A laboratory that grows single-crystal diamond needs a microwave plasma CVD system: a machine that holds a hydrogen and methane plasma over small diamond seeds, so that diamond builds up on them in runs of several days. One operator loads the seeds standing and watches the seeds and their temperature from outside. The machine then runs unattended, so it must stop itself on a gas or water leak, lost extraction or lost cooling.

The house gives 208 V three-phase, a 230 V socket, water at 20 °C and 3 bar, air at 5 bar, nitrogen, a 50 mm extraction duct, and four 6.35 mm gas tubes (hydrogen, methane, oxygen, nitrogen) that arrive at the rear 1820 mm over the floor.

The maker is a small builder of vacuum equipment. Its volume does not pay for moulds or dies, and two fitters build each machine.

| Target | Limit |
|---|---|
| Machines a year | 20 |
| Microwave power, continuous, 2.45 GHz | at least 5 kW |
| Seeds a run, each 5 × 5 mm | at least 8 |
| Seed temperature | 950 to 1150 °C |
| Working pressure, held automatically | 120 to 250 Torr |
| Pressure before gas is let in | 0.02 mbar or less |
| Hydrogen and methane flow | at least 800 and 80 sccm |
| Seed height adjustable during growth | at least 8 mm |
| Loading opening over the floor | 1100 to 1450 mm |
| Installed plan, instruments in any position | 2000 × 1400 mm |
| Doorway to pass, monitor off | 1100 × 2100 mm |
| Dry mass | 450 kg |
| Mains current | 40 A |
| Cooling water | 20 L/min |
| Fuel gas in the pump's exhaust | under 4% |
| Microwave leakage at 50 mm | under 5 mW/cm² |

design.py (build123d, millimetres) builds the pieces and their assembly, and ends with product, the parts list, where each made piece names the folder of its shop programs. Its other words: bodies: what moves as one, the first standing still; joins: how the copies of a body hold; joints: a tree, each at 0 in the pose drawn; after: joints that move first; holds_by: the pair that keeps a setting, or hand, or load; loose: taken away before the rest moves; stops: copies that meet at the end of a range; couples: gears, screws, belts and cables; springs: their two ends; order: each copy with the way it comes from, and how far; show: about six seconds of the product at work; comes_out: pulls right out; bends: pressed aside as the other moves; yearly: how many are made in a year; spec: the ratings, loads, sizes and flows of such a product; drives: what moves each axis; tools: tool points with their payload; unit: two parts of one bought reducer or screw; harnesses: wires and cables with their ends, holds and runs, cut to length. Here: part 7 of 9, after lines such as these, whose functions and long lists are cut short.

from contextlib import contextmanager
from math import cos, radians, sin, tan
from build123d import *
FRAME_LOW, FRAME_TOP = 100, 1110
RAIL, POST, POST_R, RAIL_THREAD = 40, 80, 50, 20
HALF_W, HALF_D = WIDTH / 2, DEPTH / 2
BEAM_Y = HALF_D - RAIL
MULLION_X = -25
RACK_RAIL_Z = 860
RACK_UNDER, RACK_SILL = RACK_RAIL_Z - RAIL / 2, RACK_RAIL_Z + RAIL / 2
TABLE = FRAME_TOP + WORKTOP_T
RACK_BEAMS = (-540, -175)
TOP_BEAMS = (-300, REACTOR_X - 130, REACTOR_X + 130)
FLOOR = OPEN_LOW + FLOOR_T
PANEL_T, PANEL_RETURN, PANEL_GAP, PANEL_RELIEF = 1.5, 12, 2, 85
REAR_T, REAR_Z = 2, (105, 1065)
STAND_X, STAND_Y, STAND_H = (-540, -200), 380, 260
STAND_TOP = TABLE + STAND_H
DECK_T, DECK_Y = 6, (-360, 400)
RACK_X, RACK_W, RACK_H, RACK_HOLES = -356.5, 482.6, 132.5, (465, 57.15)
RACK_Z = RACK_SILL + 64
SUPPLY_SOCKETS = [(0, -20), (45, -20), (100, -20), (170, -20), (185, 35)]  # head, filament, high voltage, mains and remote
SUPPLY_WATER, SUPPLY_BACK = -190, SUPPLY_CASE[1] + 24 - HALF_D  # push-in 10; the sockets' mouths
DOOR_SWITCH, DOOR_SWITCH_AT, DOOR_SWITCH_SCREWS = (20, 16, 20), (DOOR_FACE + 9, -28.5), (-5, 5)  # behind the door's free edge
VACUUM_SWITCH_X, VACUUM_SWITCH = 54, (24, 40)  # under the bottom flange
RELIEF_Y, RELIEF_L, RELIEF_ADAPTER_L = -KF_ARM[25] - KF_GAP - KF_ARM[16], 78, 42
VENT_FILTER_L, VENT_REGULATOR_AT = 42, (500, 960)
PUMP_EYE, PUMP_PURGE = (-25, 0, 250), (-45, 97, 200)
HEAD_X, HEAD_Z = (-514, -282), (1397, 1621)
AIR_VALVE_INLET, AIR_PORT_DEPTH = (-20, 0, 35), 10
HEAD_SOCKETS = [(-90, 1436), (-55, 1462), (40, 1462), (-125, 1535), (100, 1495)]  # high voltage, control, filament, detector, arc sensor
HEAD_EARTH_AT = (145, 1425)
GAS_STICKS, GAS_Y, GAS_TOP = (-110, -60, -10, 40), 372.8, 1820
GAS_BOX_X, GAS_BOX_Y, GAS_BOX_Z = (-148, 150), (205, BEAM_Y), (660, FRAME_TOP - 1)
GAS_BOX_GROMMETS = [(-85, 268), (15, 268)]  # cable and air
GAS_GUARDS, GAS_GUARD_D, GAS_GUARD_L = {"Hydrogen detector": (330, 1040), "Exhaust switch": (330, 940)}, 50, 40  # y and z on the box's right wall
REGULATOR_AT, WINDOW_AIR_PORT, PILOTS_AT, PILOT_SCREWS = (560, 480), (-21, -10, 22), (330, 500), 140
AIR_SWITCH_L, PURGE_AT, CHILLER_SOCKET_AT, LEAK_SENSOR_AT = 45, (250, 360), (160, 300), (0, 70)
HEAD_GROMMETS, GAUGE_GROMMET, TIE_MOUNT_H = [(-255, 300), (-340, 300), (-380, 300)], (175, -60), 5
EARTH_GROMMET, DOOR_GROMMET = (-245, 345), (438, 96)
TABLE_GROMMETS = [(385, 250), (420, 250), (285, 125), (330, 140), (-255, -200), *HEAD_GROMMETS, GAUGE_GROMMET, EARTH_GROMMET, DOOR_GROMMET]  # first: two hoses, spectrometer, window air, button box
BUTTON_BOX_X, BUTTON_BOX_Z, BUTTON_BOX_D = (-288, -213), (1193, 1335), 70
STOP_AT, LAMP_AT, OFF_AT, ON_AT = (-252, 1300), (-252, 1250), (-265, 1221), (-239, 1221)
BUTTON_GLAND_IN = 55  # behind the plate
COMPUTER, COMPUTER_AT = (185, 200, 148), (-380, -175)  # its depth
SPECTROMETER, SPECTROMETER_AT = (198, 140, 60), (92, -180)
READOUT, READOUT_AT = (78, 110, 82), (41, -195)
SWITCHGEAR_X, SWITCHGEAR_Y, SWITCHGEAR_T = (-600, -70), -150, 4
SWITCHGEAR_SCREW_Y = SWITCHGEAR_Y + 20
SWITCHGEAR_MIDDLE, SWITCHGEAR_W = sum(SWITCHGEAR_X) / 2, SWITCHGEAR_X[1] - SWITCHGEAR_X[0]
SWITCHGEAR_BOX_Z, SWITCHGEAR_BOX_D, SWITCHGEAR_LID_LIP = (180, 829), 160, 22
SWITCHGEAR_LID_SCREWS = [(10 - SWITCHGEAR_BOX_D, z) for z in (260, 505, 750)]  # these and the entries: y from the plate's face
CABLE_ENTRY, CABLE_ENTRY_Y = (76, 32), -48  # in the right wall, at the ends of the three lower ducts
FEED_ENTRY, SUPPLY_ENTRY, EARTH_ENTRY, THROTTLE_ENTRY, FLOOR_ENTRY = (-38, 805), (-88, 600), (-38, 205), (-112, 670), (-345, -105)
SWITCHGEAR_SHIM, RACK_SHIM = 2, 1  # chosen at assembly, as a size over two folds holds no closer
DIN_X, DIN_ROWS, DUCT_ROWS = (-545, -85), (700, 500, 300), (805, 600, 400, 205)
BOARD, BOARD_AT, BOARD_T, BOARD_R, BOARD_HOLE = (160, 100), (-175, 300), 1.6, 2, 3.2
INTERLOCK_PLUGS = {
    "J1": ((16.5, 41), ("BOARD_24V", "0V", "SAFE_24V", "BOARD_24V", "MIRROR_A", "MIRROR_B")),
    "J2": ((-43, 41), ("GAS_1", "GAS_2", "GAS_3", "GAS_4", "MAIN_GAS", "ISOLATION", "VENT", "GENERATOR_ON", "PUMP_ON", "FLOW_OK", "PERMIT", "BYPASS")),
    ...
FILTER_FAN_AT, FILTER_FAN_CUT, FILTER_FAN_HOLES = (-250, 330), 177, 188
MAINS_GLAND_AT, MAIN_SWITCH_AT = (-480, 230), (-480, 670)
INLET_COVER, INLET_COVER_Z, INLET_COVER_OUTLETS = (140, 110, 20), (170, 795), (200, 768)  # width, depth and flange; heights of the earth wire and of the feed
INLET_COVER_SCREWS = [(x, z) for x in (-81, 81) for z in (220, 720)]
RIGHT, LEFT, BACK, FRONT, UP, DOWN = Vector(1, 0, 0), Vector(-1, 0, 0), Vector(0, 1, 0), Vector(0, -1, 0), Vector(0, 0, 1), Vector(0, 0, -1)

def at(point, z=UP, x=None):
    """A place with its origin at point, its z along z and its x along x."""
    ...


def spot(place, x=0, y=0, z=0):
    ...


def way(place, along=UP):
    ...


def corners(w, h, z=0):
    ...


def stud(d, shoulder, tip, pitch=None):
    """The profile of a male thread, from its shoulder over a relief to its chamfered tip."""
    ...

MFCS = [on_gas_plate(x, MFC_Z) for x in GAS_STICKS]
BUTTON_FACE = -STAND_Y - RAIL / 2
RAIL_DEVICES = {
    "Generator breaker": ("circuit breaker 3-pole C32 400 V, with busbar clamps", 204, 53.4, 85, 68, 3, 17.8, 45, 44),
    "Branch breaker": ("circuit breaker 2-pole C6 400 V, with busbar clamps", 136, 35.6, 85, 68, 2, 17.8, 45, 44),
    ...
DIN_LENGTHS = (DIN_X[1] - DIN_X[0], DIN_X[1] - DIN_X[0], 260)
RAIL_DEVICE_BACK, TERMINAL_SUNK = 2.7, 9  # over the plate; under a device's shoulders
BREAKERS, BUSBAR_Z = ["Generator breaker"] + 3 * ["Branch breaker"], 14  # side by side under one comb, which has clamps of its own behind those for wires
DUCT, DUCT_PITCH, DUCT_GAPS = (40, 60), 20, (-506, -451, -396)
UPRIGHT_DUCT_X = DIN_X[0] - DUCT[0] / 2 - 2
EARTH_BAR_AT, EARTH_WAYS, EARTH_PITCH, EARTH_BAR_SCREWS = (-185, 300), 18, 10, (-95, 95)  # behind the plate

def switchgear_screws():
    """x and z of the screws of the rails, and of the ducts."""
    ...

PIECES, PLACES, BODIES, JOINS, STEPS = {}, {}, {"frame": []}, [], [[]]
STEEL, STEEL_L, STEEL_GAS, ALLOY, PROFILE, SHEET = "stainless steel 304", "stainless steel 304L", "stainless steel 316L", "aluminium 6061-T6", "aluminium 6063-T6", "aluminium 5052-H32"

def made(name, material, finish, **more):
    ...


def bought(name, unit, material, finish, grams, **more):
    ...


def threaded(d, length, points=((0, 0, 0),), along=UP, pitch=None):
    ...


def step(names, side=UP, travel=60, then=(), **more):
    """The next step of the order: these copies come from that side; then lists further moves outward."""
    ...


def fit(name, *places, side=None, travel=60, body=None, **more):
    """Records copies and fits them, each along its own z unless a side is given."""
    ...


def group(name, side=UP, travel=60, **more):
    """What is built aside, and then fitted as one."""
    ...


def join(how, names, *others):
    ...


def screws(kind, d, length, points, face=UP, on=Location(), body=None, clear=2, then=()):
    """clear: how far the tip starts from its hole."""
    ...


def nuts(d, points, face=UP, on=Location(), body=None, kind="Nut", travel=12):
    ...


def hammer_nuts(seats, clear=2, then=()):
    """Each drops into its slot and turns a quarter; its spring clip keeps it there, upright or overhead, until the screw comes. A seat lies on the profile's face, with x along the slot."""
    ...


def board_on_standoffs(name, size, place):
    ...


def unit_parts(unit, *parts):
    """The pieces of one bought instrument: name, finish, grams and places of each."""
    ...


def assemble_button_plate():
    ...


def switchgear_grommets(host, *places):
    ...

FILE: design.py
def assemble_switchgear():
    face = at((0, SWITCHGEAR_Y, 0), FRONT)
    rows = (2 * ["Generator contactor"] + BREAKERS + ["Pump contactor", "Control supply", "Safety relay"],
            ["Logic controller", "Digital module"] + 3 * ["Analogue module"] + 2 * ["Stepper driver"] + ["Lift relay"],
            6 * ["Power terminal"] + ["Electronic fuse", "Signal terminals", "Guard relay"])
    hammer_nuts([at((x, SWITCHGEAR_SCREW_Y, RACK_UNDER), DOWN, BACK) for x in RACK_BEAMS])
    with group("switchgear", LEFT, 700):
        plate, (left, right), origin = fit(made("Switchgear plate", SHEET, "aluminium"), Pos(0, SWITCHGEAR_Y, 0)), SWITCHGEAR_X, Pos(SWITCHGEAR_MIDDLE, SWITCHGEAR_Y)
        box = join("weld", fit(made("Switchgear box", SHEET, "aluminium"), origin, side=FRONT), *plate)
        floor = join("weld", fit(made("Switchgear box floor", SHEET, "aluminium"), origin, side=FRONT, travel=180), *plate, *box)
        for x, inward, wall in zip(SWITCHGEAR_X, (RIGHT, LEFT), box + floor):
            join("press", nuts(4, [(x + inward.X * PANEL_T, SWITCHGEAR_Y + y, z) for y, z in SWITCHGEAR_LID_SCREWS], inward, kind="Clinch nut"), wall)
        entry = bought("Cable entry", "oblong rubber grommet 76 x 32, 1.5 mm panel", "rubber EPDM", "black rubber", 7)
        join("snap", fit(entry, *[at((right - PANEL_T, SWITCHGEAR_Y + CABLE_ENTRY_Y, z), RIGHT) for z in DUCT_ROWS[1:]]), *floor)
        switchgear_grommets(*box, *[at((left + PANEL_T, SWITCHGEAR_Y + y, z), LEFT) for y, z in (FEED_ENTRY, SUPPLY_ENTRY, EARTH_ENTRY)])
        switchgear_grommets(*floor, at((right - PANEL_T, SWITCHGEAR_Y + THROTTLE_ENTRY[0], THROTTLE_ENTRY[1]), RIGHT), Pos(FLOOR_ENTRY[0], SWITCHGEAR_Y + FLOOR_ENTRY[1], SWITCHGEAR_BOX_Z[0]))
        for name, length, z in zip(("Long DIN rail", "Long DIN rail", "Short DIN rail"), DIN_LENGTHS, DIN_ROWS):
            fit(bought(name, f"top-hat rail 35 x 7.5, {length} long", "steel", "zinc steel", length // 3), face * Pos(DIN_X[0], z))
        fit(bought("Wiring duct", "slotted wiring duct 40 x 60, 460 long", "PVC", "grey plastic", 160), *[face * Pos(DIN_X[0], z) for z in DUCT_ROWS])
        fit(bought("Upright duct", "slotted wiring duct 40 x 60, 640 long", "PVC", "grey plastic", 220), face * Location((UPRIGHT_DUCT_X, DUCT_ROWS[-1] - DUCT[0] / 2), 90))
        for points, grip in zip(switchgear_screws(), (1, 2)):
            screws("Button", 4, 8, [(*p, grip) for p in points], UP, face)
        bar = at((EARTH_BAR_AT[0], SWITCHGEAR_Y + SWITCHGEAR_T, EARTH_BAR_AT[1]), BACK)
        fit(bought("Earth bar", f"earth bar, {EARTH_WAYS} ways, 16 mm2", "brass", "brass", 130), bar)
        screws("Cap", 4, 14, [(x, 0, 10) for x in EARTH_BAR_SCREWS], UP, bar)
        board_on_standoffs("Interlock board", BOARD, face * Pos(*BOARD_AT))
    screws("Cap", 6, 16, [(x, SWITCHGEAR_SCREW_Y, FLOOR + SWITCHGEAR_T) for x in RACK_BEAMS])
    top = RACK_UNDER - SWITCHGEAR_SHIM
    fit(made("Switchgear shim", STEEL, "stainless"), Pos(0, SWITCHGEAR_SCREW_Y, top), side=BACK)
    screws("Cap", 6, 16, [(x, SWITCHGEAR_SCREW_Y, top - SWITCHGEAR_T) for x in RACK_BEAMS], DOWN)
    bought("Rail end stop", "snap-on end stop for a 35 mm rail, 10 wide, with a steel claw", "PA6 and steel", "grey plastic", 16)

    def end_stop(x, z, rail):
        join("snap", fit("Rail end stop", face * Pos(x + 5, z, RAIL_DEVICE_BACK), travel=150), rail)

    for z, row, rail in zip(DIN_ROWS, rows, ("Long DIN rail-1", "Long DIN rail-2", "Short DIN rail-1")):
        end_stop(DIN_X[0] + 2, z, rail)
        x = DIN_X[0] + 12
        for name in row:
            unit, grams, width = RAIL_DEVICES[name][:3]
            join("snap", fit(bought(name, unit, "PA6-GF30 V0", "light grey plastic", grams), face * Pos(x + width / 2, z, RAIL_DEVICE_BACK), travel=150), rail)
            x += width
        end_stop(x, z, rail)
    _, _, width, height = RAIL_DEVICES["Generator breaker"][:4]
    comb = bought("Comb busbar", "insulated comb busbar, three phases, nine pins, 63 A", "copper and PC", "light grey plastic", 85)
    join("clamp", fit(comb, PLACES["Generator breaker"][0] * Pos(-width / 2, height / 2, BUSBAR_Z), side=UP, travel=12, then=[FRONT * 150]),
         "Generator breaker-1", *[f"Branch breaker-{k}" for k in (1, 2, 3)])  # by the terminals' screws


def assemble_inlet_cover():
    """It is threaded onto the feed and the earth wire before these are led on."""
    origin, (low, top) = Pos(MAIN_SWITCH_AT[0], HALF_D), INLET_COVER_Z
    with group("inlet cover", FRONT, 110, then=[LEFT * 300]):
        cover = fit(made("Inlet cover", SHEET, "aluminium"), origin)
        for z, out in ((low - PANEL_T, DOWN), (top, UP)):
            join("weld", fit(made("Inlet cover end", SHEET, "aluminium"), origin * Pos(0, 0, z), side=out), *cover)
        join("press", nuts(4, [(x, -PANEL_T, z) for x, z in INLET_COVER_SCREWS], FRONT, origin, kind="Clinch nut"), *cover)
        switchgear_grommets(*cover, *[origin * at((0, PANEL_T - INLET_COVER[1], z), FRONT) for z in INLET_COVER_OUTLETS])
    screws("Button", 4, 8, [(x, REAR_T, z) for x, z in INLET_COVER_SCREWS], BACK, origin)


def assemble_switchgear_lid():
    fit(made("Switchgear lid", SHEET, "aluminium"), Pos(SWITCHGEAR_MIDDLE, SWITCHGEAR_Y), side=FRONT, travel=30, then=[LEFT * 700])
    for x, out in zip(SWITCHGEAR_X, (LEFT, RIGHT)):
        screws("Button", 4, 8, [(x + out.X * PANEL_T, SWITCHGEAR_Y + y, z) for y, z in SWITCHGEAR_LID_SCREWS], out)


def supply_mouth(k):
    x, z = SUPPLY_SOCKETS[k]
    return Vector(RACK_X + x, SUPPLY_BACK, RACK_Z + z)


def assemble_supply():
    panel = at((RACK_X, -HALF_D, RACK_Z), FRONT)
    face, field = panel * Pos(0, 0, 4), panel * Pos(0, 0, 3.4)
    step(unit_parts("switch-mode magnetron supply for 6 kW, 19 inch 3U, water-cooled, 208 V three-phase 9300 W, with its interlocked high-voltage plug",
                    ("Microwave supply", "#c4c5c3 paint", 32000, panel), ("High voltage plug", "black plastic", 60, at(supply_mouth(2), BACK)),
                    ("Supply handle post", "chrome", 30, *[face * Pos(p) for p in corners(416, 86)]),
                    ("Supply handle grip", "black plastic", 20, face * Pos(-208, 0), face * Pos(208, 0)), ("Supply display", "#2c2d30 plastic", 30, field * Pos(-125, 0)),
                    ("Supply key", "dark grey plastic", 1, *[field * Pos(-41, y) for y in (24, -2, -28)]), ("Supply knob", "black plastic", 10, field * Pos(21, -2)),
                    ("Supply switch plate", "aluminium", 15, field * Pos(151, 0)), ("Supply switch", "black plastic", 12, field * Pos(151, 0, 6))), FRONT, 700)
    screws("Button", 6, 12, corners(*RACK_HOLES), UP, face)


# ======== Wiring
# 208 V three-phase, 31 A: mains gland, main switch under its screwed cover; comb busbar and breakers in the screwed switchgear box (Mains, Switchgear power)
#   C32 breaker, two generator contactors in series (Contactor feed, Contactor link): microwave supply, 26 A (Supply mains), set over RS-485 (Signals)
#     7.2 kV 1.15 A to the magnetron, inside an earthed screen (High voltage); 208 V 1 A to the filament transformer (Filament)
#     24 V 0.3 A to the head board (Head control), which serves the head fan, arc sensor, power detector, anode thermostat and cover switch
#   C6 breaker, pump contactor, power terminals 5 and 6: vacuum pump, 4 A (Pump)
#   C6 breaker, power terminals 1 and 2: filter fan, 0.1 A.  C6 breaker: control supply, 1.3 A
# 24 V 10 A from the control supply, over the electronic fuse (Switchgear control): 6 A to the drivers, 2 A on each branch that has thin cores
#   guard relay: four panel switches (Panel switches), hydrogen detector, exhaust switch, pump purge, four leak sensors (Gas guards); it feeds the safety relay,
#     tells the controller of a gas or water alarm, and stops the chiller on a leak
#   safety relay: the stop button drops it; the on button sets it (Buttons) only if the mirror contacts show both generator contactors open;
#     it feeds the drivers, the digital outputs and the interlock board
#   interlock board: four water flow switches, the window's air flow switch and thermostat, the vacuum switch and the door switch permit the generator contactors and, by the lift relay, the lift's driver;
#     it also serves the pump contactor and the pilot valves (Commands, Contactor coils, Chamber switches, Pilot valves and flow switches)
#   stepper drivers: lift motor 2.8 A (Lift steps, Lift motor), throttle's actuator 1.3 A (Throttle steps, Throttle motor)
#   controller, live after any trip: on and off buttons, buzzer lamp, the spectrometer's trigger (Buttons, Instruments).  Digital module: limit sensors (Signals)
#   analogue modules: Pirani gauge (Instruments), capacitance gauge and readout (Signals), four flow controllers 0.7 A, pyrometer 0.2 A
# 230 V 0.7 A from a wall socket: computer (Computer mains), which feeds the monitor (Monitor) and feeds and reads the spectrometer (Spectra, Plasma fibre)
# Earth: from the mains to the earth bar, and on to the supplies, pump, fan, frame, rear panels, gas box and worktop (Earthing),
#   the head and its stand (Head earthing) and the four lift-off panels (Panel earthing)
# Air: regulator to the pilot valves (Air feed), on to eight valves (Pilot air), and by its flow switch to the window's jet (Window air); the red duct takes the warm air to the rear
# Vacuum: chamber, cross, isolation valve, throttle or its bypass valve, hose, trap, pump, piped outlet. Water: four branches, to the head, jacket, supply and stage, each with its flow switch
# Gas over 0.2 bar in the chamber: relief valve to the pump's piped outlet (Relief line)
# Nitrogen, 30 L/min from the rear panel to the pump (Pump purge): it thins 1.1 L/min of fuel gas to 3.5%
# Nitrogen at 0.05 bar from the rear panel to the vent valve (Vent nitrogen): no air enters until the door is opened

HARNESSES = []


def end(on, by, point, out, **more):
    return {"on": on, "by": by, "at": point, "out": out, **more}


def cable(kind, d, start, finish, *cores, **more):
    """cores: net, colour and amps, from pin to like pin."""
    listed = {"cores": [[net, str(pin), str(pin), colour, amps] for pin, (net, colour, amps) in enumerate(cores, 1)]} if cores else {}
    return {"kind": kind, "d": d, "from": start, "to": finish, **listed, **more}


def contact_cable(kind, d, plug, first, device, *listed):
    """From the pins of a shared plug, counted from first, to a switch or sensor."""
    return {**cable(kind, d, plug, device), "cores": [[net, str(first + k), str(1 + k), colour, amps] for k, (net, colour, amps) in enumerate(listed)]}


def tie_mount(host, point, face, along, d, travel=90, then=()):
    """A mount stuck on that face, and the tie that holds a bundle of d on it."""
    mount = fit(bought("Tie mount", "self-adhesive cable tie mount 20 x 20", "PA6", "black plastic", 1), at(point, face, along), travel=travel, then=then)
    return {"tie": join("glue", mount, host)[0], "at": Vector(point) + face * (TIE_MOUNT_H + d / 2), "along": along}


def slot_tie(beam, point, face, along, d):
    """A mount pushed into a cross beam's slot, and its tie."""
    mount = fit(bought("Slot tie mount", "push-in cable tie mount for slot 8", "PA6", "black plastic", 1.3), at(point, face, BACK), travel=90 if face.Z else 20, then=[] if face.Z else [DOWN * 120])
    return {"tie": join("snap", mount, beam)[0], "at": Vector(point) + face * (TIE_MOUNT_H + d / 2), "along": along}


def duct_tie(row, x, d):
    return tie_mount(f"Wiring duct-{row + 1}", (x, SWITCHGEAR_Y - 2, DUCT_ROWS[row]), FRONT, LEFT, d)


def duct_wall_tie(row, x, side, depth, d):
    """On a finger of a duct's upper (1) or lower (-1) wall."""
    return tie_mount(f"Wiring duct-{row + 1}", (x, SWITCHGEAR_Y - depth, DUCT_ROWS[row] + side * (DUCT[0] - 3) / 2), DOWN * side, LEFT, d, 12, [FRONT * 160])


def under_rack_beam(y, d):
    return slot_tie("Cross beam-9", (RACK_BEAMS[1], y, RACK_UNDER), DOWN, BACK, d)


def under_top(x, y, along, d):
    return tie_mount("Worktop-1", (x, y, FRAME_TOP), DOWN, along, d)


def on_floor(x, y, along, d):
    return tie_mount("Floor plate-1", (x, y, FLOOR), UP, along, d)


def behind_plate(x, z, along, d):
    return tie_mount("Switchgear plate-1", (x, SWITCHGEAR_Y + SWITCHGEAR_T, z), BACK, along, d)


def under_gas_box(x, y, along, d):
    return tie_mount("Gas box-1", (x, y, GAS_BOX_Z[0]), DOWN, along, d)


def on_service_panel(x, z, along, d):
    return tie_mount("Service panel-1", (x, HALF_D, z), FRONT, along, d)


def fork(point, along):
    return {"at": point, "along": along}


def strip(point, along):
    """Where a cable's jacket ends."""
    return {"by": "strip", **fork(point, along)}


def module_plug(name, copy, pins, side=1, x=0, by=None):
    """A pluggable terminal on a rail device's upper (1) or lower (-1) shoulder."""
    h, *_, nose, shoulder = RAIL_DEVICES[name][3:]
    return end(f"{name}-{copy}", by or f"pluggable 3.81 {pins}", spot(PLACES[name][copy - 1], x, side * (h + nose) / 4, shoulder + 5.5), FRONT, row=RIGHT, keyed="coding pins")


def terminals(name, copy, side, x=0):
    """Ferrules in a rail device's upper (1) or lower (-1) screw terminals."""
    h, _, _, pitch, _, shoulder = RAIL_DEVICES[name][3:]
    return end(f"{name}-{copy}", "ferrule", spot(PLACES[name][copy - 1], x, side * h / 2, shoulder - TERMINAL_SUNK), UP * side, row=RIGHT, pitch=pitch)


def earth_bar(x, out):
    return end("Earth bar-1", "ferrule", spot(PLACES["Earth bar"][0], x, 0, 5) + out * 4.5, out, row=RIGHT, pitch=EARTH_PITCH)


def supply_socket(k, by):
    return end("Microwave supply-1", by, supply_mouth(k), BACK)


def computer_port(by, x, z):
    return end("Computer-1", by, (COMPUTER_AT[0] + x, COMPUTER_AT[1] + COMPUTER[1] / 2, TABLE + z), BACK, row=RIGHT, keyed="labels")


def head_gland(k):
    return {"by": ("High voltage gland-1", "Head gland-1", "Head gland-2", "Detector gland-1", "Sensor gland-1")[k], "at": (HEAD_X[1] + 6, *HEAD_SOCKETS[k]), "along": RIGHT}


def interlock_plug(socket):
    return {"board": "Interlock board-1", "ref": socket, "out": FRONT, "keyed": "coding pins"}


def head_plug(socket, **more):
    return {"board": "Head board-1", "ref": socket, **more}


def wires(start, finish, gauge, amps, *nets):
    """One wire a net, between pins that count up from "end.pin"; gauge ends in a colour, or each net does."""
    (a, first), (b, second) = start.split("."), finish.split(".")
    return [[net.split()[0], f"{a}.{int(first) + k}", f"{b}.{int(second) + k}", " ".join([gauge, *net.split()[1:]]), amps] for k, net in enumerate(nets)]


CORE_COLOURS = ("white", "brown", "green", "yellow", "grey", "pink", "blue", "red", "black", "violet", "orange", "blue")  # after DIN 47100


def cores(amps, *nets):
    return [(net, colour, amps) for net, colour in zip(nets, CORE_COLOURS)]


def tails(start, listed, *pins, gauge="0.25 mm2"):
    """The cores of a cable, from where its jacket ends to these pins."""
    return [[net, f"{start}.{k}", pin, f"{gauge} {colour}", amps] for k, ((net, colour, amps), pin) in enumerate(zip(listed, pins), 1)]


def plug_mouth(plug):
    return plug["at"] if "at" in plug else spot(PLACES["Interlock board"][0], *INTERLOCK_PLUGS[plug["ref"]][0], 11)


def loom(ends, depth, radius, leaves=None, goes_on=False):
    """The forks and runs that gather ends on the switchgear plate in the nearest ducts, at that depth from the plate.
    The rows meet in the upright duct, unless the bundle leaves to the right at a hold, which is named "duct".
    goes_on: a further run starts where the lowest row meets the others."""
    y, toward, forks, runs, places, rows = SWITCHGEAR_Y - depth, RIGHT if leaves else LEFT, {}, [], {}, {}
    for name, plug in ends.items():
        places[name] = plug_mouth(plug) + plug["out"] * {"ferrule": 5, "RJ45": 22}.get(plug.get("by"), 10)
        x, level, height = places[name]
        z, slot = min(DUCT_ROWS, key=lambda row: abs(row - height)), DIN_X[0] + DUCT_PITCH * round((x - DIN_X[0]) / DUCT_PITCH)
        front, rise = min(level, SWITCHGEAR_Y - DUCT[1]) - radius, plug["out"].Z
        if not rise:
            points = [(x, front, height), (x, front, z), (x, y, z)]
        elif level < SWITCHGEAR_Y - DUCT[1]:
            points = [(x, level, z), (x, y, z)]
        else:
            points = [(x, level, height + 6 * rise), (slot, level, z - 22 * rise), (slot, level, z)] if all(abs(x - gap) > 2 for gap in DUCT_GAPS) else [(x, level, z)]
        rows.setdefault(z, []).append([name, *points])

    def lay(way, name):
        line = [places[way[0]], *map(Vector, way[1:]), places[name]]
        legs = [b - a for a, b in zip(line, line[1:])]
        turns = [radians(a.get_angle(b)) for a, b in zip(legs, legs[1:])]
        length = sum(leg.length for leg in legs) - sum(radius * (2 * tan(turn / 2) - turn) for turn in turns)
        start, longest = max(zip(line, legs), key=lambda pair: pair[1].length)
        run = {"via": [way[0], round(length + 2), *way[1:], name], "dressed": not leaves}  # jacketed cables spring back
        if way[0] in forks:
            run["in"] = "Upright duct-1" if (start + longest / 2).X < DIN_X[0] else f"Wiring duct-{DUCT_ROWS.index(start.Z) + 1}"
        runs.append(run)

    def gather(ways, name, hold):
        forks[name], places[name] = hold, Vector(hold["at"])
        for way in ways:
            lay(way, name)
        return [name]

    trunk = None
    for z, drops in sorted(rows.items(), reverse=True):
        drops.sort(key=lambda drop: drop[-1][0] * toward.X)
        ways = []
        for drop, following in zip(drops, drops[1:] + [None]):
            ways.append(drop)
            if len(ways) > 1 and (not following or abs(following[-1][0] - drop[-1][0]) > 25):
                ways = [gather(ways, f"{drop[0]} fork", fork((drop[-1][0] + toward.X * (radius + 12), y, z), toward))]
        if leaves:
            gather(ways, "duct", leaves)
        elif z == min(rows) and not goes_on:
            last, *points = ways[0]
            lay([*trunk, (UPRIGHT_DUCT_X, y, z), *points[::-1]], last)
        else:
            way = [*ways[0], (UPRIGHT_DUCT_X, y, z)]
            trunk = gather([trunk, way], f"row {DUCT_ROWS.index(z) + 1}", fork((UPRIGHT_DUCT_X, y, z - radius - 12), DOWN)) if trunk else way
    return forks, runs


def harness(name, ends, holds, runs, cables=(), wires=()):
    """It is laid once its last tie mount is there."""
    mounts = [copy for done in STEPS[0] for copy in done.get("put", ()) if copy.startswith(("Tie mount", "Slot tie mount"))]
    HARNESSES.append({"name": name, "after": mounts[-1], "ends": ends, "holds": holds, "runs": runs, "cables": list(cables), "wires": list(wires)})


PHASES = ("L1 brown", "L2 black", "L3 grey")


def phases(prefix, count=3):
    return [f"{prefix}_{phase}" for phase in PHASES[:count]]


def power_cores(prefix, amps, count=3):
    return [(*phase.split(), amps) for phase in phases(prefix, count)] + [("PE", "green-yellow", 0)]


def main_switch(side):
    return end("Main switch contacts-1", "ferrule", (MAIN_SWITCH_AT[0], HALF_D - 60, MAIN_SWITCH_AT[1] + 35 * side), UP * side, row=RIGHT, pitch=17.8)


def wire_mains():
    x, z = MAINS_GLAND_AT
    mains = power_cores("MAINS", 31)
    harness("Mains",
            {"outside": {"by": "open", "at": (x, HALF_D + 80, z), "out": FRONT}, "strip": strip((x, HALF_D - 30, z), FRONT), "switch": main_switch(-1), "earth": earth_bar(-85, DOWN)},
            {"gland": {"by": "Mains gland-1", "at": (x, HALF_D + 20, z), "along": FRONT}, "panel": tie_mount("Power panel-1", (x, HALF_D, 450), FRONT, UP, 12.7), "floor": on_floor(-380, 130, (FRONT + RIGHT * 0.6).normalized(), 6.1)},
            [["outside", 60, "gland", 50, "strip"], {"via": ["strip", 270, (x, 375, 290), "panel", 195, "switch"], "cover": "sleeve"},
             ["strip", 335, (x, HALF_D - INLET_COVER[1], INLET_COVER_OUTLETS[0]), (-465, 280, 180), "floor", 400, (-285, -60, 165), (-272, -135, 225), "earth"]],
            [cable("4x10 cable", 16.6, "outside", "strip", *mains)], tails("strip", mains, "switch.1", "switch.2", "switch.3", "earth.1", gauge="10 mm2"))


def wire_power():
    ends = {f"{name} out": terminals("Branch breaker", k, -1) for k, name in enumerate(("fan", "control", "pump"), 1)}
    ends |= {"main in": terminals("Generator breaker", 1, 1), "supply": terminals("Control supply", 1, -1),
             "starter in": terminals("Pump contactor", 1, 1, -5.5), "starter out": terminals("Pump contactor", 1, -1, -5.5)}
    ends |= {f"terminal {k}": terminals("Power terminal", k, 1) for k in range(1, 7)}
    forks, runs = loom(ends, 38, 18, goes_on=True)
    y, edge, low = SWITCHGEAR_Y + EARTH_ENTRY[0], SWITCHGEAR_X[0] - 20, EARTH_ENTRY[1]
    outlet, inlet = Vector(MAIN_SWITCH_AT[0], HALF_D - INLET_COVER[1], INLET_COVER_OUTLETS[1]), Vector(SWITCHGEAR_X[0], SWITCHGEAR_Y + FEED_ENTRY[0], FEED_ENTRY[1])
    harness("Switchgear power", {**ends, "switch": main_switch(1) | {"after": "Main switch contacts-1"}, "earth": earth_bar(-55, DOWN), "feed out": strip(outlet + BACK * 14, BACK), "feed in": strip(inlet + RIGHT * 20, RIGHT)},
            {**forks, "beam": slot_tie("Cross beam-8", (RACK_BEAMS[0], 120, RACK_UNDER), DOWN, FRONT, 14.5), "corner": behind_plate(-545, low, RIGHT, 6.5), "plate": behind_plate(-340, low, RIGHT, 6.5)},
            [*runs, {"via": ["switch", 86, (MAIN_SWITCH_AT[0], HALF_D - 60, INLET_COVER_OUTLETS[1]), "feed out"], "dressed": True},
             ["feed out", 260, outlet, "beam", 405, (-595, -20, 815), (-660, -130, 805), inlet, "feed in"], {"via": ["feed in", 154, "main in fork"], "in": "Wiring duct-1"},
             {"via": ["row 3", 330, (UPRIGHT_DUCT_X, y, low), (edge, y, low), (edge, -140, low), "corner", 205, "plate", 179, (EARTH_BAR_AT[0] - 55, -143, low), "earth"], "dressed": True}],
            [cable("3x10 cable", 14.5, "feed out", "feed in", *[(*phase.split(), 31) for phase in PHASES])],
            wires("switch.1", "feed out.1", "10 mm2", 31, *PHASES) + wires("feed in.1", "main in.1", "10 mm2", 31, *PHASES)
            + wires("pump out.1", "starter in.1", "1.5 mm2", 4, *phases("STARTER", 2)) + wires("control out.1", "supply.1", "1.5 mm2", 1.3, *phases("CONTROL", 2))
            + tails("starter out", power_cores("PUMP", 4, 2), "terminal 5.1", "terminal 6.1", gauge="1.5 mm2") + tails("fan out", power_cores("FAN", 0.1, 2), "terminal 1.1", "terminal 2.1", gauge="1.5 mm2")
            + [["PE", a, b, "1.5 mm2 green-yellow"] for a, b in (("earth.1", "supply.3"), ("earth.2", "terminal 4.1"), ("earth.3", "terminal 3.1"))])
    for name, net, start, finish, length, bow in (("Contactor feed", "FUSED", terminals("Generator breaker", 1, -1), terminals("Generator contactor", 2, -1), 130, (-423, -215, 590)),
                                                  ("Contactor link", "SWITCHED", terminals("Generator contactor", 2, 1), terminals("Generator contactor", 1, 1), 120, (-478, -238, 825))):
        harness(name, {"from": start, "to": finish}, {}, [{"via": ["from", length, bow, "to"], "dressed": True}], wires=wires("from.1", "to.1", "10 mm2", 26, *phases(net)))


def wire_control():
    ends = {"source": terminals("Control supply", 1, 1, -5), "fuse": terminals("Electronic fuse", 1, 1, -7.8), "minus": terminals("Signal terminals", 1, 1, -5.2),
            "safety": module_plug("Safety relay", 1, 8), "guards": module_plug("Guard relay", 1, 5, 1, -20), "controller": module_plug("Logic controller", 1, 4, -1),
            "board": interlock_plug("J1")}
    for name, device, copy, x in (("digital", "Digital module", 1, -26), ("lift", "Stepper driver", 1, 9), ("throttle", "Stepper driver", 2, 9), ("relay", "Lift relay", 1, -7.5)):
        ends[name] = module_plug(device, copy, 2, -1, x, "pluggable 5.08 2")
    heavy = [("SOURCE_24V", "source.1", "fuse.1", 6.8), ("DRIVE_FUSED", "fuse.2", "safety.3", 2.7), ("DRIVE_24V", "safety.4", "throttle.1", 2.7), ("DRIVE_24V", "throttle.1", "relay.1", 2), ("LIFT_24V", "relay.2", "lift.1", 2),
             ("0V", "minus.1", "source.2", 6.8), ("0V", "minus.2", "lift.2", 2.7), ("0V", "lift.2", "throttle.2", 0.7)]
    light = [("GUARD_24V", "fuse.3", "guards.1", 0.4), ("+24V", "fuse.4", "controller.1", 1.7), ("BOARD_24V", "fuse.5", "board.1", 0.2), ("OUTPUT_FUSED", "fuse.6", "safety.5", 1.4),
             ("SAFE_24V", "safety.6", "digital.1", 1.4), ("SAFE_24V", "digital.1", "board.3", 0.6), ("GUARDED_24V", "guards.3", "safety.1", 0.1),
             ("MIRROR_A", "safety.7", "board.5", 0.03), ("MIRROR_B", "safety.8", "board.6", 0.03), ("GAS_ALARM", "guards.4", "controller.3", 0.01), ("WATER_ALARM", "guards.5", "controller.4", 0.01),
             *[("0V", f"minus.{k}", pin, amps) for k, (pin, amps) in enumerate({"guards.2": 0.3, "controller.2": 1.7, "digital.2": 0.1, "board.2": 1.5, "safety.2": 0.1, "fuse.7": 0.02}.items(), 3)]]
    harness("Switchgear control", ends, *loom(ends, 50, 9),
            wires=[[net, a, b, f"{gauge} mm2 {'white' if net == '0V' else 'blue'}", amps] for gauge, listed in ((1.5, heavy), (0.5, light)) for net, a, b, amps in listed])

def wire_links():
    """Cables between the devices on the plate: the step signals are screened, and the contactors' thin leads are sheathed, as they share ducts with the mains; the lift relay's coil has wires of 0.5 mm2."""
    def link(name, first, second, length, *cables):
        start, finish = plug_mouth(first), plug_mouth(second)
        row, rim = min(DUCT_ROWS, key=lambda z: abs(z - start.Z)), SWITCHGEAR_Y - DUCT[1]
        points = [(start.X + 10, start.Y - 42, (row + start.Z) / 2), ((start.X + finish.X) / 2, rim + 15, row), (finish.X - 10, min(finish.Y - 42, rim - 20), (row + finish.Z) / 2)]
        harness(name, {"sender": first, "receiver": second}, {}, [["sender", length, *points, "receiver"]], cables)

    link("Commands", module_plug("Digital module", 1, 12, -1, 9), interlock_plug("J2"), 300, cable("12x0.14 cable", 5.6, "sender", "receiver", *cores(0.15, *INTERLOCK_PLUGS["J2"][1])))
    for k, (name, side, length) in enumerate((("Lift", 1, 370), ("Throttle", -1, 395)), 1):
        nets = [f"{name.upper()}_{signal}" for signal in ("STEP", "DIR", "RETURN")]
        link(f"{name} steps", module_plug("Logic controller", 1, 3, side, 55), module_plug("Stepper driver", k, 3, side, -6), length, cable("3x0.14 screened cable", 4, "sender", "receiver", *cores(0.01, *nets)))
    contactors, nets = {"first": ("Generator contactor", 1, 9), "second": ("Generator contactor", 2, -18), "pump": ("Pump contactor", 1, 18)}, INTERLOCK_PLUGS["J3"][1]
    coils = {"board": interlock_plug("J3"), "lift": module_plug("Lift relay", 1, 2, -1, 7.5, "pluggable 5.08 2"), **{name: module_plug(device, copy, 2, -1, x, "spring") | {"row": UP, "pitch": 5} for name, (device, copy, x) in contactors.items()}}
    harness("Contactor coils", coils, *loom(coils, 19, 16),
            [contact_cable("4x0.25 cable", 4.8, "board", 1, "first", *cores(0.3, *nets[:4])), contact_cable("4x0.25 cable", 4.8, "board", 5, "second", *cores(0.3, *nets[4:8])),
             contact_cable("2x0.25 cable", 4.2, "board", 9, "pump", *cores(0.15, *nets[8:]))],
            wires("board.5", "lift.1", "0.5 mm2", 0.03, "PERMIT blue", "0V white"))


def wire_filter_fan():
    fan, z = power_cores("FAN", 0.1, 2), DUCT_ROWS[3] - 8
    harness("Filter fan",
            {"fan": end("Filter fan-1", "screw", (FILTER_FAN_AT[0], 375, FILTER_FAN_AT[1] - 60), DOWN, row=RIGHT, pitch=6), "strip": strip((-440, -188, z), LEFT),
             **{name: terminals("Power terminal", k, -1) for k, name in enumerate(("l1", "l2", "earth"), 1)}},
            {"rear": on_floor(-200, 230, FRONT, 5.7), "edge": on_floor(-62, -70, FRONT, 5.7), "duct": duct_wall_tie(3, -135, -1, 38, 5.7)},
            [["fan", 235, (-240, 340, 175), "rear", 362, (-130, 80, 180), "edge", 215, (-48, -160, 182), (-62, -188, 197), "duct"], {"via": ["duct", 305, "strip"], "in": "Wiring duct-4"},
             {"via": ["strip", 157, (-525, -178, z), (-525, -176, 240), "l1"], "dressed": True}, {"via": ["strip", 154, (-522, -178, z), (-522, -176, 240), "l2"], "dressed": True},
             {"via": ["strip", 137, (-505, -178, z), (-505, -176, 240), "earth"], "dressed": True}],
            [cable("3x0.75 cable", 5.7, "fan", "strip", *fan)], tails("strip", fan, "l1.1", "l2.1", "earth.1", gauge="0.75 mm2"))


def wire_gas_box():
    def controller_cable(k, gas):
        listed = zip(cores(0.17, "+24V", "0V", f"{gas}_SET", f"{gas}_FLOW"), (3, 4, 6, 2))
        return {**cable("4x0.14 screened cable", 4.4, "analogue", gas), "cores": [[net, str(4 * k + n), str(pin), colour, amps] for n, ((net, colour, amps), pin) in enumerate(listed, 1)]}

    gases, (x, y) = ("H2", "CH4", "O2", "N2"), GAS_BOX_GROMMETS[0]
    harness("Flow controllers",
            {"analogue": module_plug("Analogue module", 3, "2x8"),
             **{gas: end(f"Flow controller-{k}", "D-sub 9", spot(place, z=128), FRONT, row=UP, exit=LEFT if stick > x else RIGHT, keyed="labels", fitted_in_place=True)
                for k, (gas, place, stick) in enumerate(zip(gases, MFCS, GAS_STICKS), 1)}},
            {"duct": duct_wall_tie(1, -135, -1, 45, 10.6), "beam": under_rack_beam(20, 10.6), "inside": fork((x, y, 700), UP)},
            [{"via": ["analogue", 190, (-218, -268, 562), (-195, -235, 590), "duct", 500, (-65, -195, 593), (-30, -165, 600), (-50, -100, 680), (-160, -50, 810), "beam", 455, (-165, 130, 740), (-110, 190, 620),
                      (x, y, GAS_BOX_Z[0]), "inside"], "cover": "ties"},
             *[["inside", length, gas] for gas, length in zip(gases, (185, 205, 195, 225))]],
            [controller_cable(k, gas) for k, gas in enumerate(gases)])


def wire_rear_services():
    pilots, chain = PLACES["Pilot valves"][0], INTERLOCK_PLUGS["J4"][1]
    switches = {f"switch {k}": end(f"Flow switch-{k}", "lead", spot(place, 0, 32, 28), UP) for k, place in enumerate(PLACES["Flow switch"], 1)}
    switches["air"] = end("Air flow switch-1", "lead", spot(PLACES["Air flow switch"][0], 20, 0, 26), DOWN)
    board = {"flow": interlock_plug("J4")}
    forks, runs = loom(board, 45, 21, duct_wall_tie(3, -95, 1, 45, 11.3))
    harness("Pilot valves and flow switches", {**board, **switches, "valves": interlock_plug("J6"), "pilots": end("Pilot valves-1", "D-sub 15", spot(pilots, -PILOT_SCREWS / 2 - 7, 0, 9), LEFT, row=UP)},
            {**forks, "edge": on_floor(-42, -115, BACK, 14), "floor": on_floor(-42, 190, BACK, 14), "panel": on_service_panel(60, 380, UP, 14), "high": on_service_panel(240, 900, RIGHT, 10)},
            [*[run | {"cover": "ties"} for run in runs], ["duct", 155, (-65, -195, 211), (-35, -178, 182), "edge"], ["valves", 305, (-135, -232, 245), (-105, -224, 208), (-65, -222, 203), (-30, -200, 170), "edge"],
             {"via": ["edge", 315, "floor", 420, (0, 360, 190), "panel"], "cover": "ties"}, ["panel", 240, (80, 440, 435), (175, 440, 445), "pilots"], ["panel", 535, (90, 425, 425), (300, 430, 425), (490, 428, 405), "air"],
             {"via": ["panel", 600, (70, 438, 560), (170, 435, 660), (178, 438, 860), "high"], "cover": "ties"},
             ["high", 160, (315, 395, 885), "switch 1"], ["high", 205, (360, 398, 890), "switch 2"], ["high", 255, (405, 400, 895), "switch 3"], ["high", 310, (455, 402, 900), "switch 4"]],
            [cable("10x0.25 cable", 6.8, "valves", "pilots", *cores(0.05, *INTERLOCK_PLUGS["J6"][1])),
             *[contact_cable("2x0.25 cable", 4.2, "flow", 2 * k + 1, name, *cores(0.03, *chain[2 * k:2 * k + 2])) for k, name in enumerate(switches)]])


def pipe_air():
    def port(copy, *point):
        name, k = copy.split("-")
        return end(copy, "fitting", spot(PLACES[name][int(k) - 1], *point), way(PLACES[name][int(k) - 1]))

    pilots, regulator, (x, y) = PLACES["Pilot valves"][0], PLACES["Air regulator"][0], GAS_BOX_GROMMETS[1]
    valves = {**{f"gas {k}": port(f"Gas valve-{k}", 0, 0, 86) for k in range(1, 6)}, "isolation": port("Isolation valve-1", 0, 0, 167), "vent": port("Vent valve-1", 0, 0, 139),
              "bypass": port("Bypass valve-1", 0, 0, 167)}
    outlets = {f"pilot {k + 1}": port("Pilot valves-1", 16 * k - 56, -8, 56) for k in range(len(valves))}
    harness("Pilot air", valves | outlets,
            {"bank": fork((230, 330, 520), LEFT), "box": under_gas_box(110, 290, LEFT, 12.7), "inside": fork((x, y, 700), UP), "sticks": fork((x, y, 925), UP), "top": under_top(-15, 160, FRONT, 8)},
            [*[[name, 100 + 15 * k, (outlet["at"].X - 12 - 2 * k, 350, 500), "bank"] for k, (name, outlet) in enumerate(outlets.items())],
             ["bank", 195, (178, 310, 590), "box"], ["box", 170, (55, 272, 625), (x, y, GAS_BOX_Z[0]), "inside"],
             ["inside", 226, "sticks"], ["sticks", 200, (-50, 258, 964), (-108, 262, 996), "gas 1"], ["sticks", 155, (-22, 258, 961), (-58, 264, 998), "gas 2"], ["sticks", 130, (-8, 264, 998), "gas 3"],
             ["sticks", 130, (38, 264, 998), "gas 4"], ["inside", 150, (52, 258, 732), (90, 264, 762), "gas 5"], ["bank", 545, (190, 290, 540), (280, 130, 640), (330, 30, 790), "bypass"],
             ["box", 675, (50, 250, 610), (0, 180, 660), (-15, 188, 1040), "top"], ["top", 265, (-40, 50, 1085), (-95, 10, 1045), "isolation"], ["top", 185, (-8, 105, 1075), (20, 94, 1026), "vent"]],
            [cable("blue PU hose 4x2.5", 4, outlet, valve) for outlet, valve in zip(outlets, valves)])
    harness("Air feed", {"regulator": end("Air regulator-1", "fitting", spot(regulator, -39, 10, 22), LEFT), "pilots": end("Pilot valves-1", "fitting", spot(pilots, PILOT_SCREWS / 2 + 25, 0, 10), RIGHT)},
            {}, [["regulator", 105, "pilots"]], [cable("blue PU hose 6x4", 6, "regulator", "pilots")])
    harness("Window air", {"switch": port("Air flow switch-1", 0, 0, AIR_SWITCH_L), "valve": end("Window air valve-1", "fitting", spot(PLACES["Window air valve"][0], *AIR_VALVE_INLET), BACK)},
            {"panel": on_service_panel(575, 700, UP, 6), "top": slot_tie("Cross beam-7", (TOP_BEAMS[2], 160, FRAME_TOP - RAIL), DOWN, LEFT, 6)},
            [["switch", 385, (455, 390, 485), (500, 355, 520), (572, 390, 575), "panel", 585, (575, 380, 960), (550, 190, 1050), "top", 705, (360, 145, 1060), (*TABLE_GROMMETS[3], TABLE), (375, 125, 1390), (432, 85, 1505), "valve"]],
            [cable("clear PU hose 6x4", 6, "switch", "valve")])
    harness("Pump purge", {"switch": port("Purge switch-1", 0, 0, GAS_GUARD_L + 16), "pump": end("Vacuum pump-1", "fitting", spot(PLACES["Vacuum pump"][0], *PUMP_PURGE), BACK)},
            {}, [["switch", 315, "pump"]], [cable("green PU hose 8x5", 8, "switch", "pump")])
    harness("Vent nitrogen", {"regulator": port("Vent regulator-1", 0, 0, GAS_GUARD_L + 16), "filter": end("Vent filter-1", "fitting", spot(PLACES["Vent filter"][0], z=-VENT_FILTER_L), RIGHT)},
            {"top": slot_tie("Cross beam-7", (TOP_BEAMS[2], 230, FRAME_TOP - RAIL), DOWN, FRONT, 6)},
            [["regulator", 210, "top", 330, (440, 120, 1020), (350, 96, 1015), "filter"]], [cable("green PU hose 6x4", 6, "regulator", "filter")])


def pipe_relief():
    harness("Relief line", {"valve": end("Relief valve-1", "fitting", spot(PLACES["Relief valve"][0], z=-RELIEF_L), DOWN),
                            "outlet": end("Relief adapter-1", "fitting", spot(PLACES["Relief adapter"][0], z=-RELIEF_ADAPTER_L), UP)},
            {}, [["valve", 335, "outlet"]], [cable("clear PFA hose 10x8", 10, "valve", "outlet")])


def pipe_water():
    def fitting(k):
        place = PLACES["Push in fitting"][k - 1]
        return end(f"Push in fitting-{k}", "fitting", spot(place, z=24), way(place))

    def supply(z):
        return end("Microwave supply-1", "fitting", (RACK_X + SUPPLY_WATER, SUPPLY_BACK, RACK_Z + z), BACK)

    hose = [cable("black PU hose 10x7", 10, "manifold", "load")]
    harness("Supply water feed", {"manifold": fitting(3), "load": supply(-20)}, {"box": under_gas_box(-60, 345, LEFT, 10)},
            [["manifold", 610, (400, 270, 630), (220, 330, 615), "box", 745, (-250, 345, 680), (-370, 345, 860), (-480, 325, 925), "load"]], hose)
    harness("Supply water return", {"manifold": fitting(5), "load": supply(20)}, {"box": under_gas_box(-60, 375, LEFT, 10)},
            [["manifold", 805, (425, 220, 740), (380, 235, 605), (220, 365, 610), "box", 840, (-270, 400, 680), (-380, 410, 880), (-500, 345, 962), "load"]], hose)
    harness("Stage water feed", {"manifold": fitting(4), "load": fitting(1)}, {"box": tie_mount("Gas box-1", (GAS_BOX_X[1], 260, 840), RIGHT, (UP + FRONT).normalized(), 10)},
            [["manifold", 705, (470, 200, 660), (330, 150, 650), (190, 300, 720), "box", 375, (175, 110, 920), (205, 15, 938), "load"]], hose)
    harness("Stage water return", {"manifold": fitting(6), "load": fitting(2)}, {"box": tie_mount("Gas box-1", (GAS_BOX_X[1], 280, 880), RIGHT, (UP + FRONT).normalized(), 10)},
            [["manifold", 705, (470, 190, 780), (330, 140, 740), (195, 325, 770), "box", 395, (170, 120, 955), (200, 15, 965), "load"]], hose)


def wire_supply():
    feed, z = power_cores("SUPPLY", 26), DUCT_ROWS[1]
    harness("Supply mains",
            {"supply": supply_socket(3, "M40 4"), "strip": strip((-620, -90, z), FRONT), "contactor": terminals("Generator contactor", 1, -1), "earth": earth_bar(-75, UP)},
            {"beam": slot_tie("Cross beam-8", (RACK_BEAMS[0] + RAIL / 2, 210, RACK_RAIL_Z), RIGHT, FRONT, 13.4), "plate": behind_plate(-420, 500, (RIGHT + DOWN).normalized(), 4.8)},
            [["supply", 530, (-215, 335, 905), (-340, 385, 850), (-480, 330, 850), "beam", 435, (-515, 110, 820), (-580, 40, 710), "strip"],
             {"via": ["strip", 300, (-640, -195, z), (SWITCHGEAR_X[0], SWITCHGEAR_Y + SUPPLY_ENTRY[0], z), (-540, -238, z), "contactor"], "cover": "sleeve"}, ["strip", 265, (-580, -132, z), "plate", 273, (-298, -138, 390), "earth"]],
            [cable("4x6 cable", 13.4, "supply", "strip", *feed)], tails("strip", feed, "contactor.1", "contactor.2", "contactor.3", "earth.1", gauge="6 mm2"))


def wire_signals():
    def limit(k):
        return end(f"Limit sensor-{k}", "M8 3", spot(PLACES["Limit sensor"][k - 1], z=37), RIGHT, keyed="labels")

    def limit_cable(name, first):
        return contact_cable("3x0.14 cable", 3.5, "limits", first, name, ("+24V", "brown", 0.02), ("0V", "blue", 0.02), (f"LIMIT_{name.upper()}", "black", 0.02))

    plate = {"network": module_plug("Logic controller", 1, 8, 1, -54, "RJ45"), "bus": module_plug("Logic controller", 1, 3, 1, 35), "limits": module_plug("Digital module", 1, 6, 1, 18),
             "pressure": module_plug("Analogue module", 1, 4, 1, 14.4), "shown": module_plug("Analogue module", 2, 4)}
    forks, runs = loom(plate, 28, 27, duct_wall_tie(1, -155, 1, 28, 12.5))
    harness("Signals",
            {**plate, "computer": computer_port("RJ45", 55, 30), "supply": supply_socket(4, "M12 3"), "low": limit(1), "high": limit(2),
             "readout": end("Readout-1", "M8 4", (READOUT_AT[0], READOUT_AT[1] + READOUT[1] / 2, TABLE + SPECTROMETER[2] + 20), BACK, keyed="labels"),
             "gauge": end("Capacitance gauge-1", "D-sub 9", spot(PLACES["Capacitance gauge"][0], z=-115), FRONT, row=UP)},
            {**forks, "rise": fork((-48, -200, 860), UP), "right": under_top(90, -270, RIGHT, 7.6), "lift": under_top(430, -190, RIGHT, 7), "entry": under_top(-110, -60, BACK, 10)},
            [*runs, {"via": ["duct", 375, (-65, -178, 606), (-30, -185, 655), "rise"], "cover": "ties"}, ["rise", 345, (-25, -240, 1040), "right"], ["rise", 345, (-75, -170, 1050), "entry"],
             ["right", 195, (135, -290, 1085), (165, -335, 1045), "gauge"], ["right", 385, (224, -250, 1050), "lift"], ["lift", 300, (484, -175, 1055), (565, -90, 1020), "high"], ["lift", 360, (484, -175, 1052), (570, -95, 950), "low"],
             ["entry", 485, (-150, 10, 1075), (-200, 120, 1045), (-195, 250, 1030), (-178, 275, 985), "supply"],
             ["entry", 425, (-100, 20, 1065), (-85, 58, TABLE), (-50, 20, 1170), (35, -60, 1192), "readout"],
             ["entry", 500, (-115, 15, 1055), (-135, 58, TABLE), (-190, 90, 1160), (-295, 50, 1135), "computer"]],
            [cable("black Cat6", 6, "network", "computer", amps=0.01), cable("3x0.14 screened cable", 4, "bus", "supply", *cores(0.02, "RS485_A", "RS485_B", "RS485_0V")),
             limit_cable("low", 1), limit_cable("high", 4), cable("4x0.14 cable", 4, "pressure", "gauge", *cores(0.04, "+24V", "0V", "PRESSURE", "PRESSURE_0V")),
             cable("4x0.14 cable", 4, "shown", "readout", *cores(0.12, "+24V", "0V", "SHOWN+", "SHOWN-"))])


def wire_chamber_switches():
    board, nets = {"board": interlock_plug("J5")}, INTERLOCK_PLUGS["J5"][1]
    forks, runs = loom(board, 24, 15, duct_wall_tie(3, -115, 1, 24, 7.5))
    harness("Chamber switches",
            {**board, "door": end("Door switch-1", "lead", spot(PLACES["Door switch"][0], 0, DOOR_SWITCH[1] / 2, 14), BACK),
             "window": end("Window thermostat-1", "spade 4.8", spot(PLACES["Window thermostat"][0], z=16), BACK, row=RIGHT, pitch=10),
             "vacuum": end("Vacuum switch-1", "lead", spot(PLACES["Vacuum switch"][0], VACUUM_SWITCH[0] / 2, 0, VACUUM_SWITCH[1] - 8), FRONT)},
            {**forks, "side": under_top(452, -50, FRONT, 7), "front": under_top(340, -190, LEFT, 7.5), "top": under_top(100, -190, FRONT, 7.5),
             "edge": tie_mount("Switchgear box floor-1", (SWITCHGEAR_X[1], -260, 455), RIGHT, DOWN, 7.5, 20)},
            [*runs, ["door", 465, (438, -48, 1264), (445, -5, 1260), (438, 50, 1235), (438, 90, 1170), (*DOOR_GROMMET, TABLE), (449, 70, 1074), (453, 15, 1090), "side", 210, (420, -160, 1100), "front", 315,
                     (280, -180, 1075), (224, -150, 1056), (165, -122, 1075), (112, -138, 1098), "top", 725, (60, -250, 1020), (-15, -275, 620), "edge", 345, (-45, -235, 320), (-32, -182, 240), (-65, -174, 213), "duct"],
             ["window", 565, (358, 165, 1385), (400, 140, 1270), (436, 104, 1170), (DOOR_GROMMET[0], DOOR_GROMMET[1] + 4, TABLE), (451, 74, 1068), (455, 15, 1086), "side"],
             ["vacuum", 250, (410, -110, 1060), (395, -180, 1092), "front"]],
            [contact_cable("4x0.14 grey cable", 4, "board", 1, "door", *cores(0.05, *nets[:4])), contact_cable("2x0.14 grey silicone cable", 3.2, "board", 5, "window", *cores(0.03, *nets[4:6])),
             contact_cable("2x0.14 grey cable", 3.2, "board", 7, "vacuum", *cores(0.03, *nets[6:]))])


def wire_buttons():
    """The stop button has a cable of its own, so that no other core can bridge it."""
    def button(name):
        return end(f"{name}-1", "solder", spot(PLACES[name][0], z=-32), BACK, row=RIGHT, pitch=3)

    x, y, low = STOP_AT[0], BUTTON_FACE + BUTTON_GLAND_IN, BUTTON_BOX_Z[0]
    listed = cores(0.03, "+24V", "0V", "START", "HALT", "ON_LAMP", "OFF_LAMP", "ALARM")
    holds = {"duct": duct_wall_tie(1, -135, 1, 50, 10.7), "top": under_top(-150, -215, LEFT, 10.7), "gland": {"by": "Button gland-1", "at": (x, y, low - 5), "along": UP}}
    assemble_button_plate()
    harness("Buttons",
            {"safety": module_plug("Safety relay", 1, 5, -1, -11), "inputs": module_plug("Logic controller", 1, 7, 1, -27), "box": strip((x, y, low + 20), UP),
             "stop": end("Stop button contacts-1", "screw", spot(PLACES["Stop button contacts"][0], 0, -20, -38), DOWN, row=RIGHT, pitch=7),
             "lamp": button("Buzzer lamp"), "off": button("Off button"), "on": button("On button")}, holds,
            [["duct", 650, (-65, -212, 607), (-35, -222, 655), (-55, -222, 1000), "top", 370, (-215, -205, 1065), (*TABLE_GROMMETS[4], TABLE), (-254, -235, 1160), (-253, -305, 1135), "gland", 25, "box"],
             ["duct", 175, (-175, -235, 614), (-152, -290, 635), "safety"], {"via": ["duct", 428, (-440, -202, 610), (-493, -250, 572), "inputs"], "in": "Wiring duct-2"},
             ["gland", 120, (-266, -345, 1240), "stop"], ["box", 110, (-236, -340, 1265), "lamp"], ["box", 110, (-272, -342, 1255), "off"], ["box", 100, (-232, -342, 1250), "on"]],
            [cable("7x0.25 cable", 5.9, "inputs", "box", *listed), cable("4x0.25 cable", 4.8, "safety", "stop", *cores(0.03, "STOP_1A", "STOP_1B", "STOP_2A", "STOP_2B"))],
            tails("box", listed, "on.1", "on.4", "on.2", "off.2", "on.3", "off.3", "lamp.1")
            + [[net, a, b, "0.25 mm2 blue", 0.03] for net, a, b in (("START", "inputs.3", "safety.5"), ("+24V", "on.1", "off.1"), ("0V", "on.4", "off.4"), ("0V", "off.4", "lamp.2"))])


def earthing_bolt(seat, out, **more):
    post = fit(bought("Frame earth stud", "earthing bolt M6, toothed, with nut", STEEL, "stainless", 10, threads=threaded(6, 11, along=DOWN)), seat, **more)
    return end(post[0], "ring M6", spot(seat, z=3), out, row=way(seat))


def earth_wires(ends, gauge="4 mm2"):
    return [["PE", f"bar.{k}", f"{name}.1", f"{gauge} green-yellow"] for k, name in enumerate(ends, 1)]


def wire_earth():
    def stud(host, point, face, out):
        post = fit(bought("Earth stud", "weld stud M6 for earthing, with nut and serrated washer", STEEL, "stainless", 8), at(point, face), travel=90)
        return end(join("weld", post, host)[0], "ring M6", Vector(point) + face * 3, out, row=face)

    seat = at((MULLION_X, BEAM_Y, 260), FRONT, UP)
    hammer_nuts([seat])
    studs = {"frame": earthing_bolt(seat, DOWN), "power panel": stud("Power panel-1", (-100, HALF_D, 260), FRONT, DOWN),
             "service panel": stud("Service panel-1", (25, HALF_D, 260), FRONT, DOWN), "gas box": stud("Gas box-1", (-120, 290, GAS_BOX_Z[0]), DOWN, FRONT),
             "worktop": stud("Worktop-1", (-75, -115, FRAME_TOP), DOWN, BACK)}
    harness("Earthing", {**studs, "bar": earth_bar(-15, DOWN)},
            {"near": on_floor(-130, -20, BACK, 11.3), "far": on_floor(-85, 320, BACK, 8.7), "beam": slot_tie("Cross beam-9", (RACK_BEAMS[1] + RAIL / 2, 0, RACK_RAIL_Z), RIGHT, (UP + FRONT).normalized(), 4.2)},
            [{"via": ["bar", 240, (-185, -115, 190), "near", 355, "far"], "cover": "ties"}, ["far", 175, (-40, 395, 185), "frame"], ["far", 190, (-98, 425, 185), "power panel"], ["far", 230, (-20, 380, 170), (22, 430, 200), "service panel"],
             ["near", 650, (-125, 90, 300), (-120, 190, 610), "gas box"], ["near", 780, (-125, 70, 300), (-118, 55, 765), "beam", 320, (-100, -40, 925), (-78, -55, 1070), "worktop"]],
            wires=earth_wires(studs))


def wire_head_earth():
    seat = at((STAND_X[1] - RAIL / 2, STAND_Y, 1290), LEFT, UP)
    hammer_nuts([seat])
    studs = {"stand": earthing_bolt(seat, DOWN), "head": earthing_bolt(at((HEAD_X[1], *HEAD_EARTH_AT), RIGHT), BACK)}
    harness("Head earthing", {**studs, "bar": earth_bar(20, UP)},
            {"plate": behind_plate(-215, 690, UP, 8.1), "beam": under_rack_beam(300, 8.1), "table": fork((*EARTH_GROMMET, TABLE + 40), UP),
             "deck": tie_mount("Deck-1", (-270, DECK_Y[1] - 30, STAND_TOP + DECK_T), UP, FRONT, 4.8)},
            [{"via": ["bar", 400, "plate", 545, (-205, -90, 800), "beam", 455, (-195, 375, 822), (-238, 365, 900), (*EARTH_GROMMET, FRAME_TOP - 40), "table"], "cover": "ties"},
             ["table", 145, "stand"], ["table", 305, (-262, 400, 1270), (-270, 425, 1360), "deck", 230, "head"]],
            wires=earth_wires(studs, "6 mm2"))
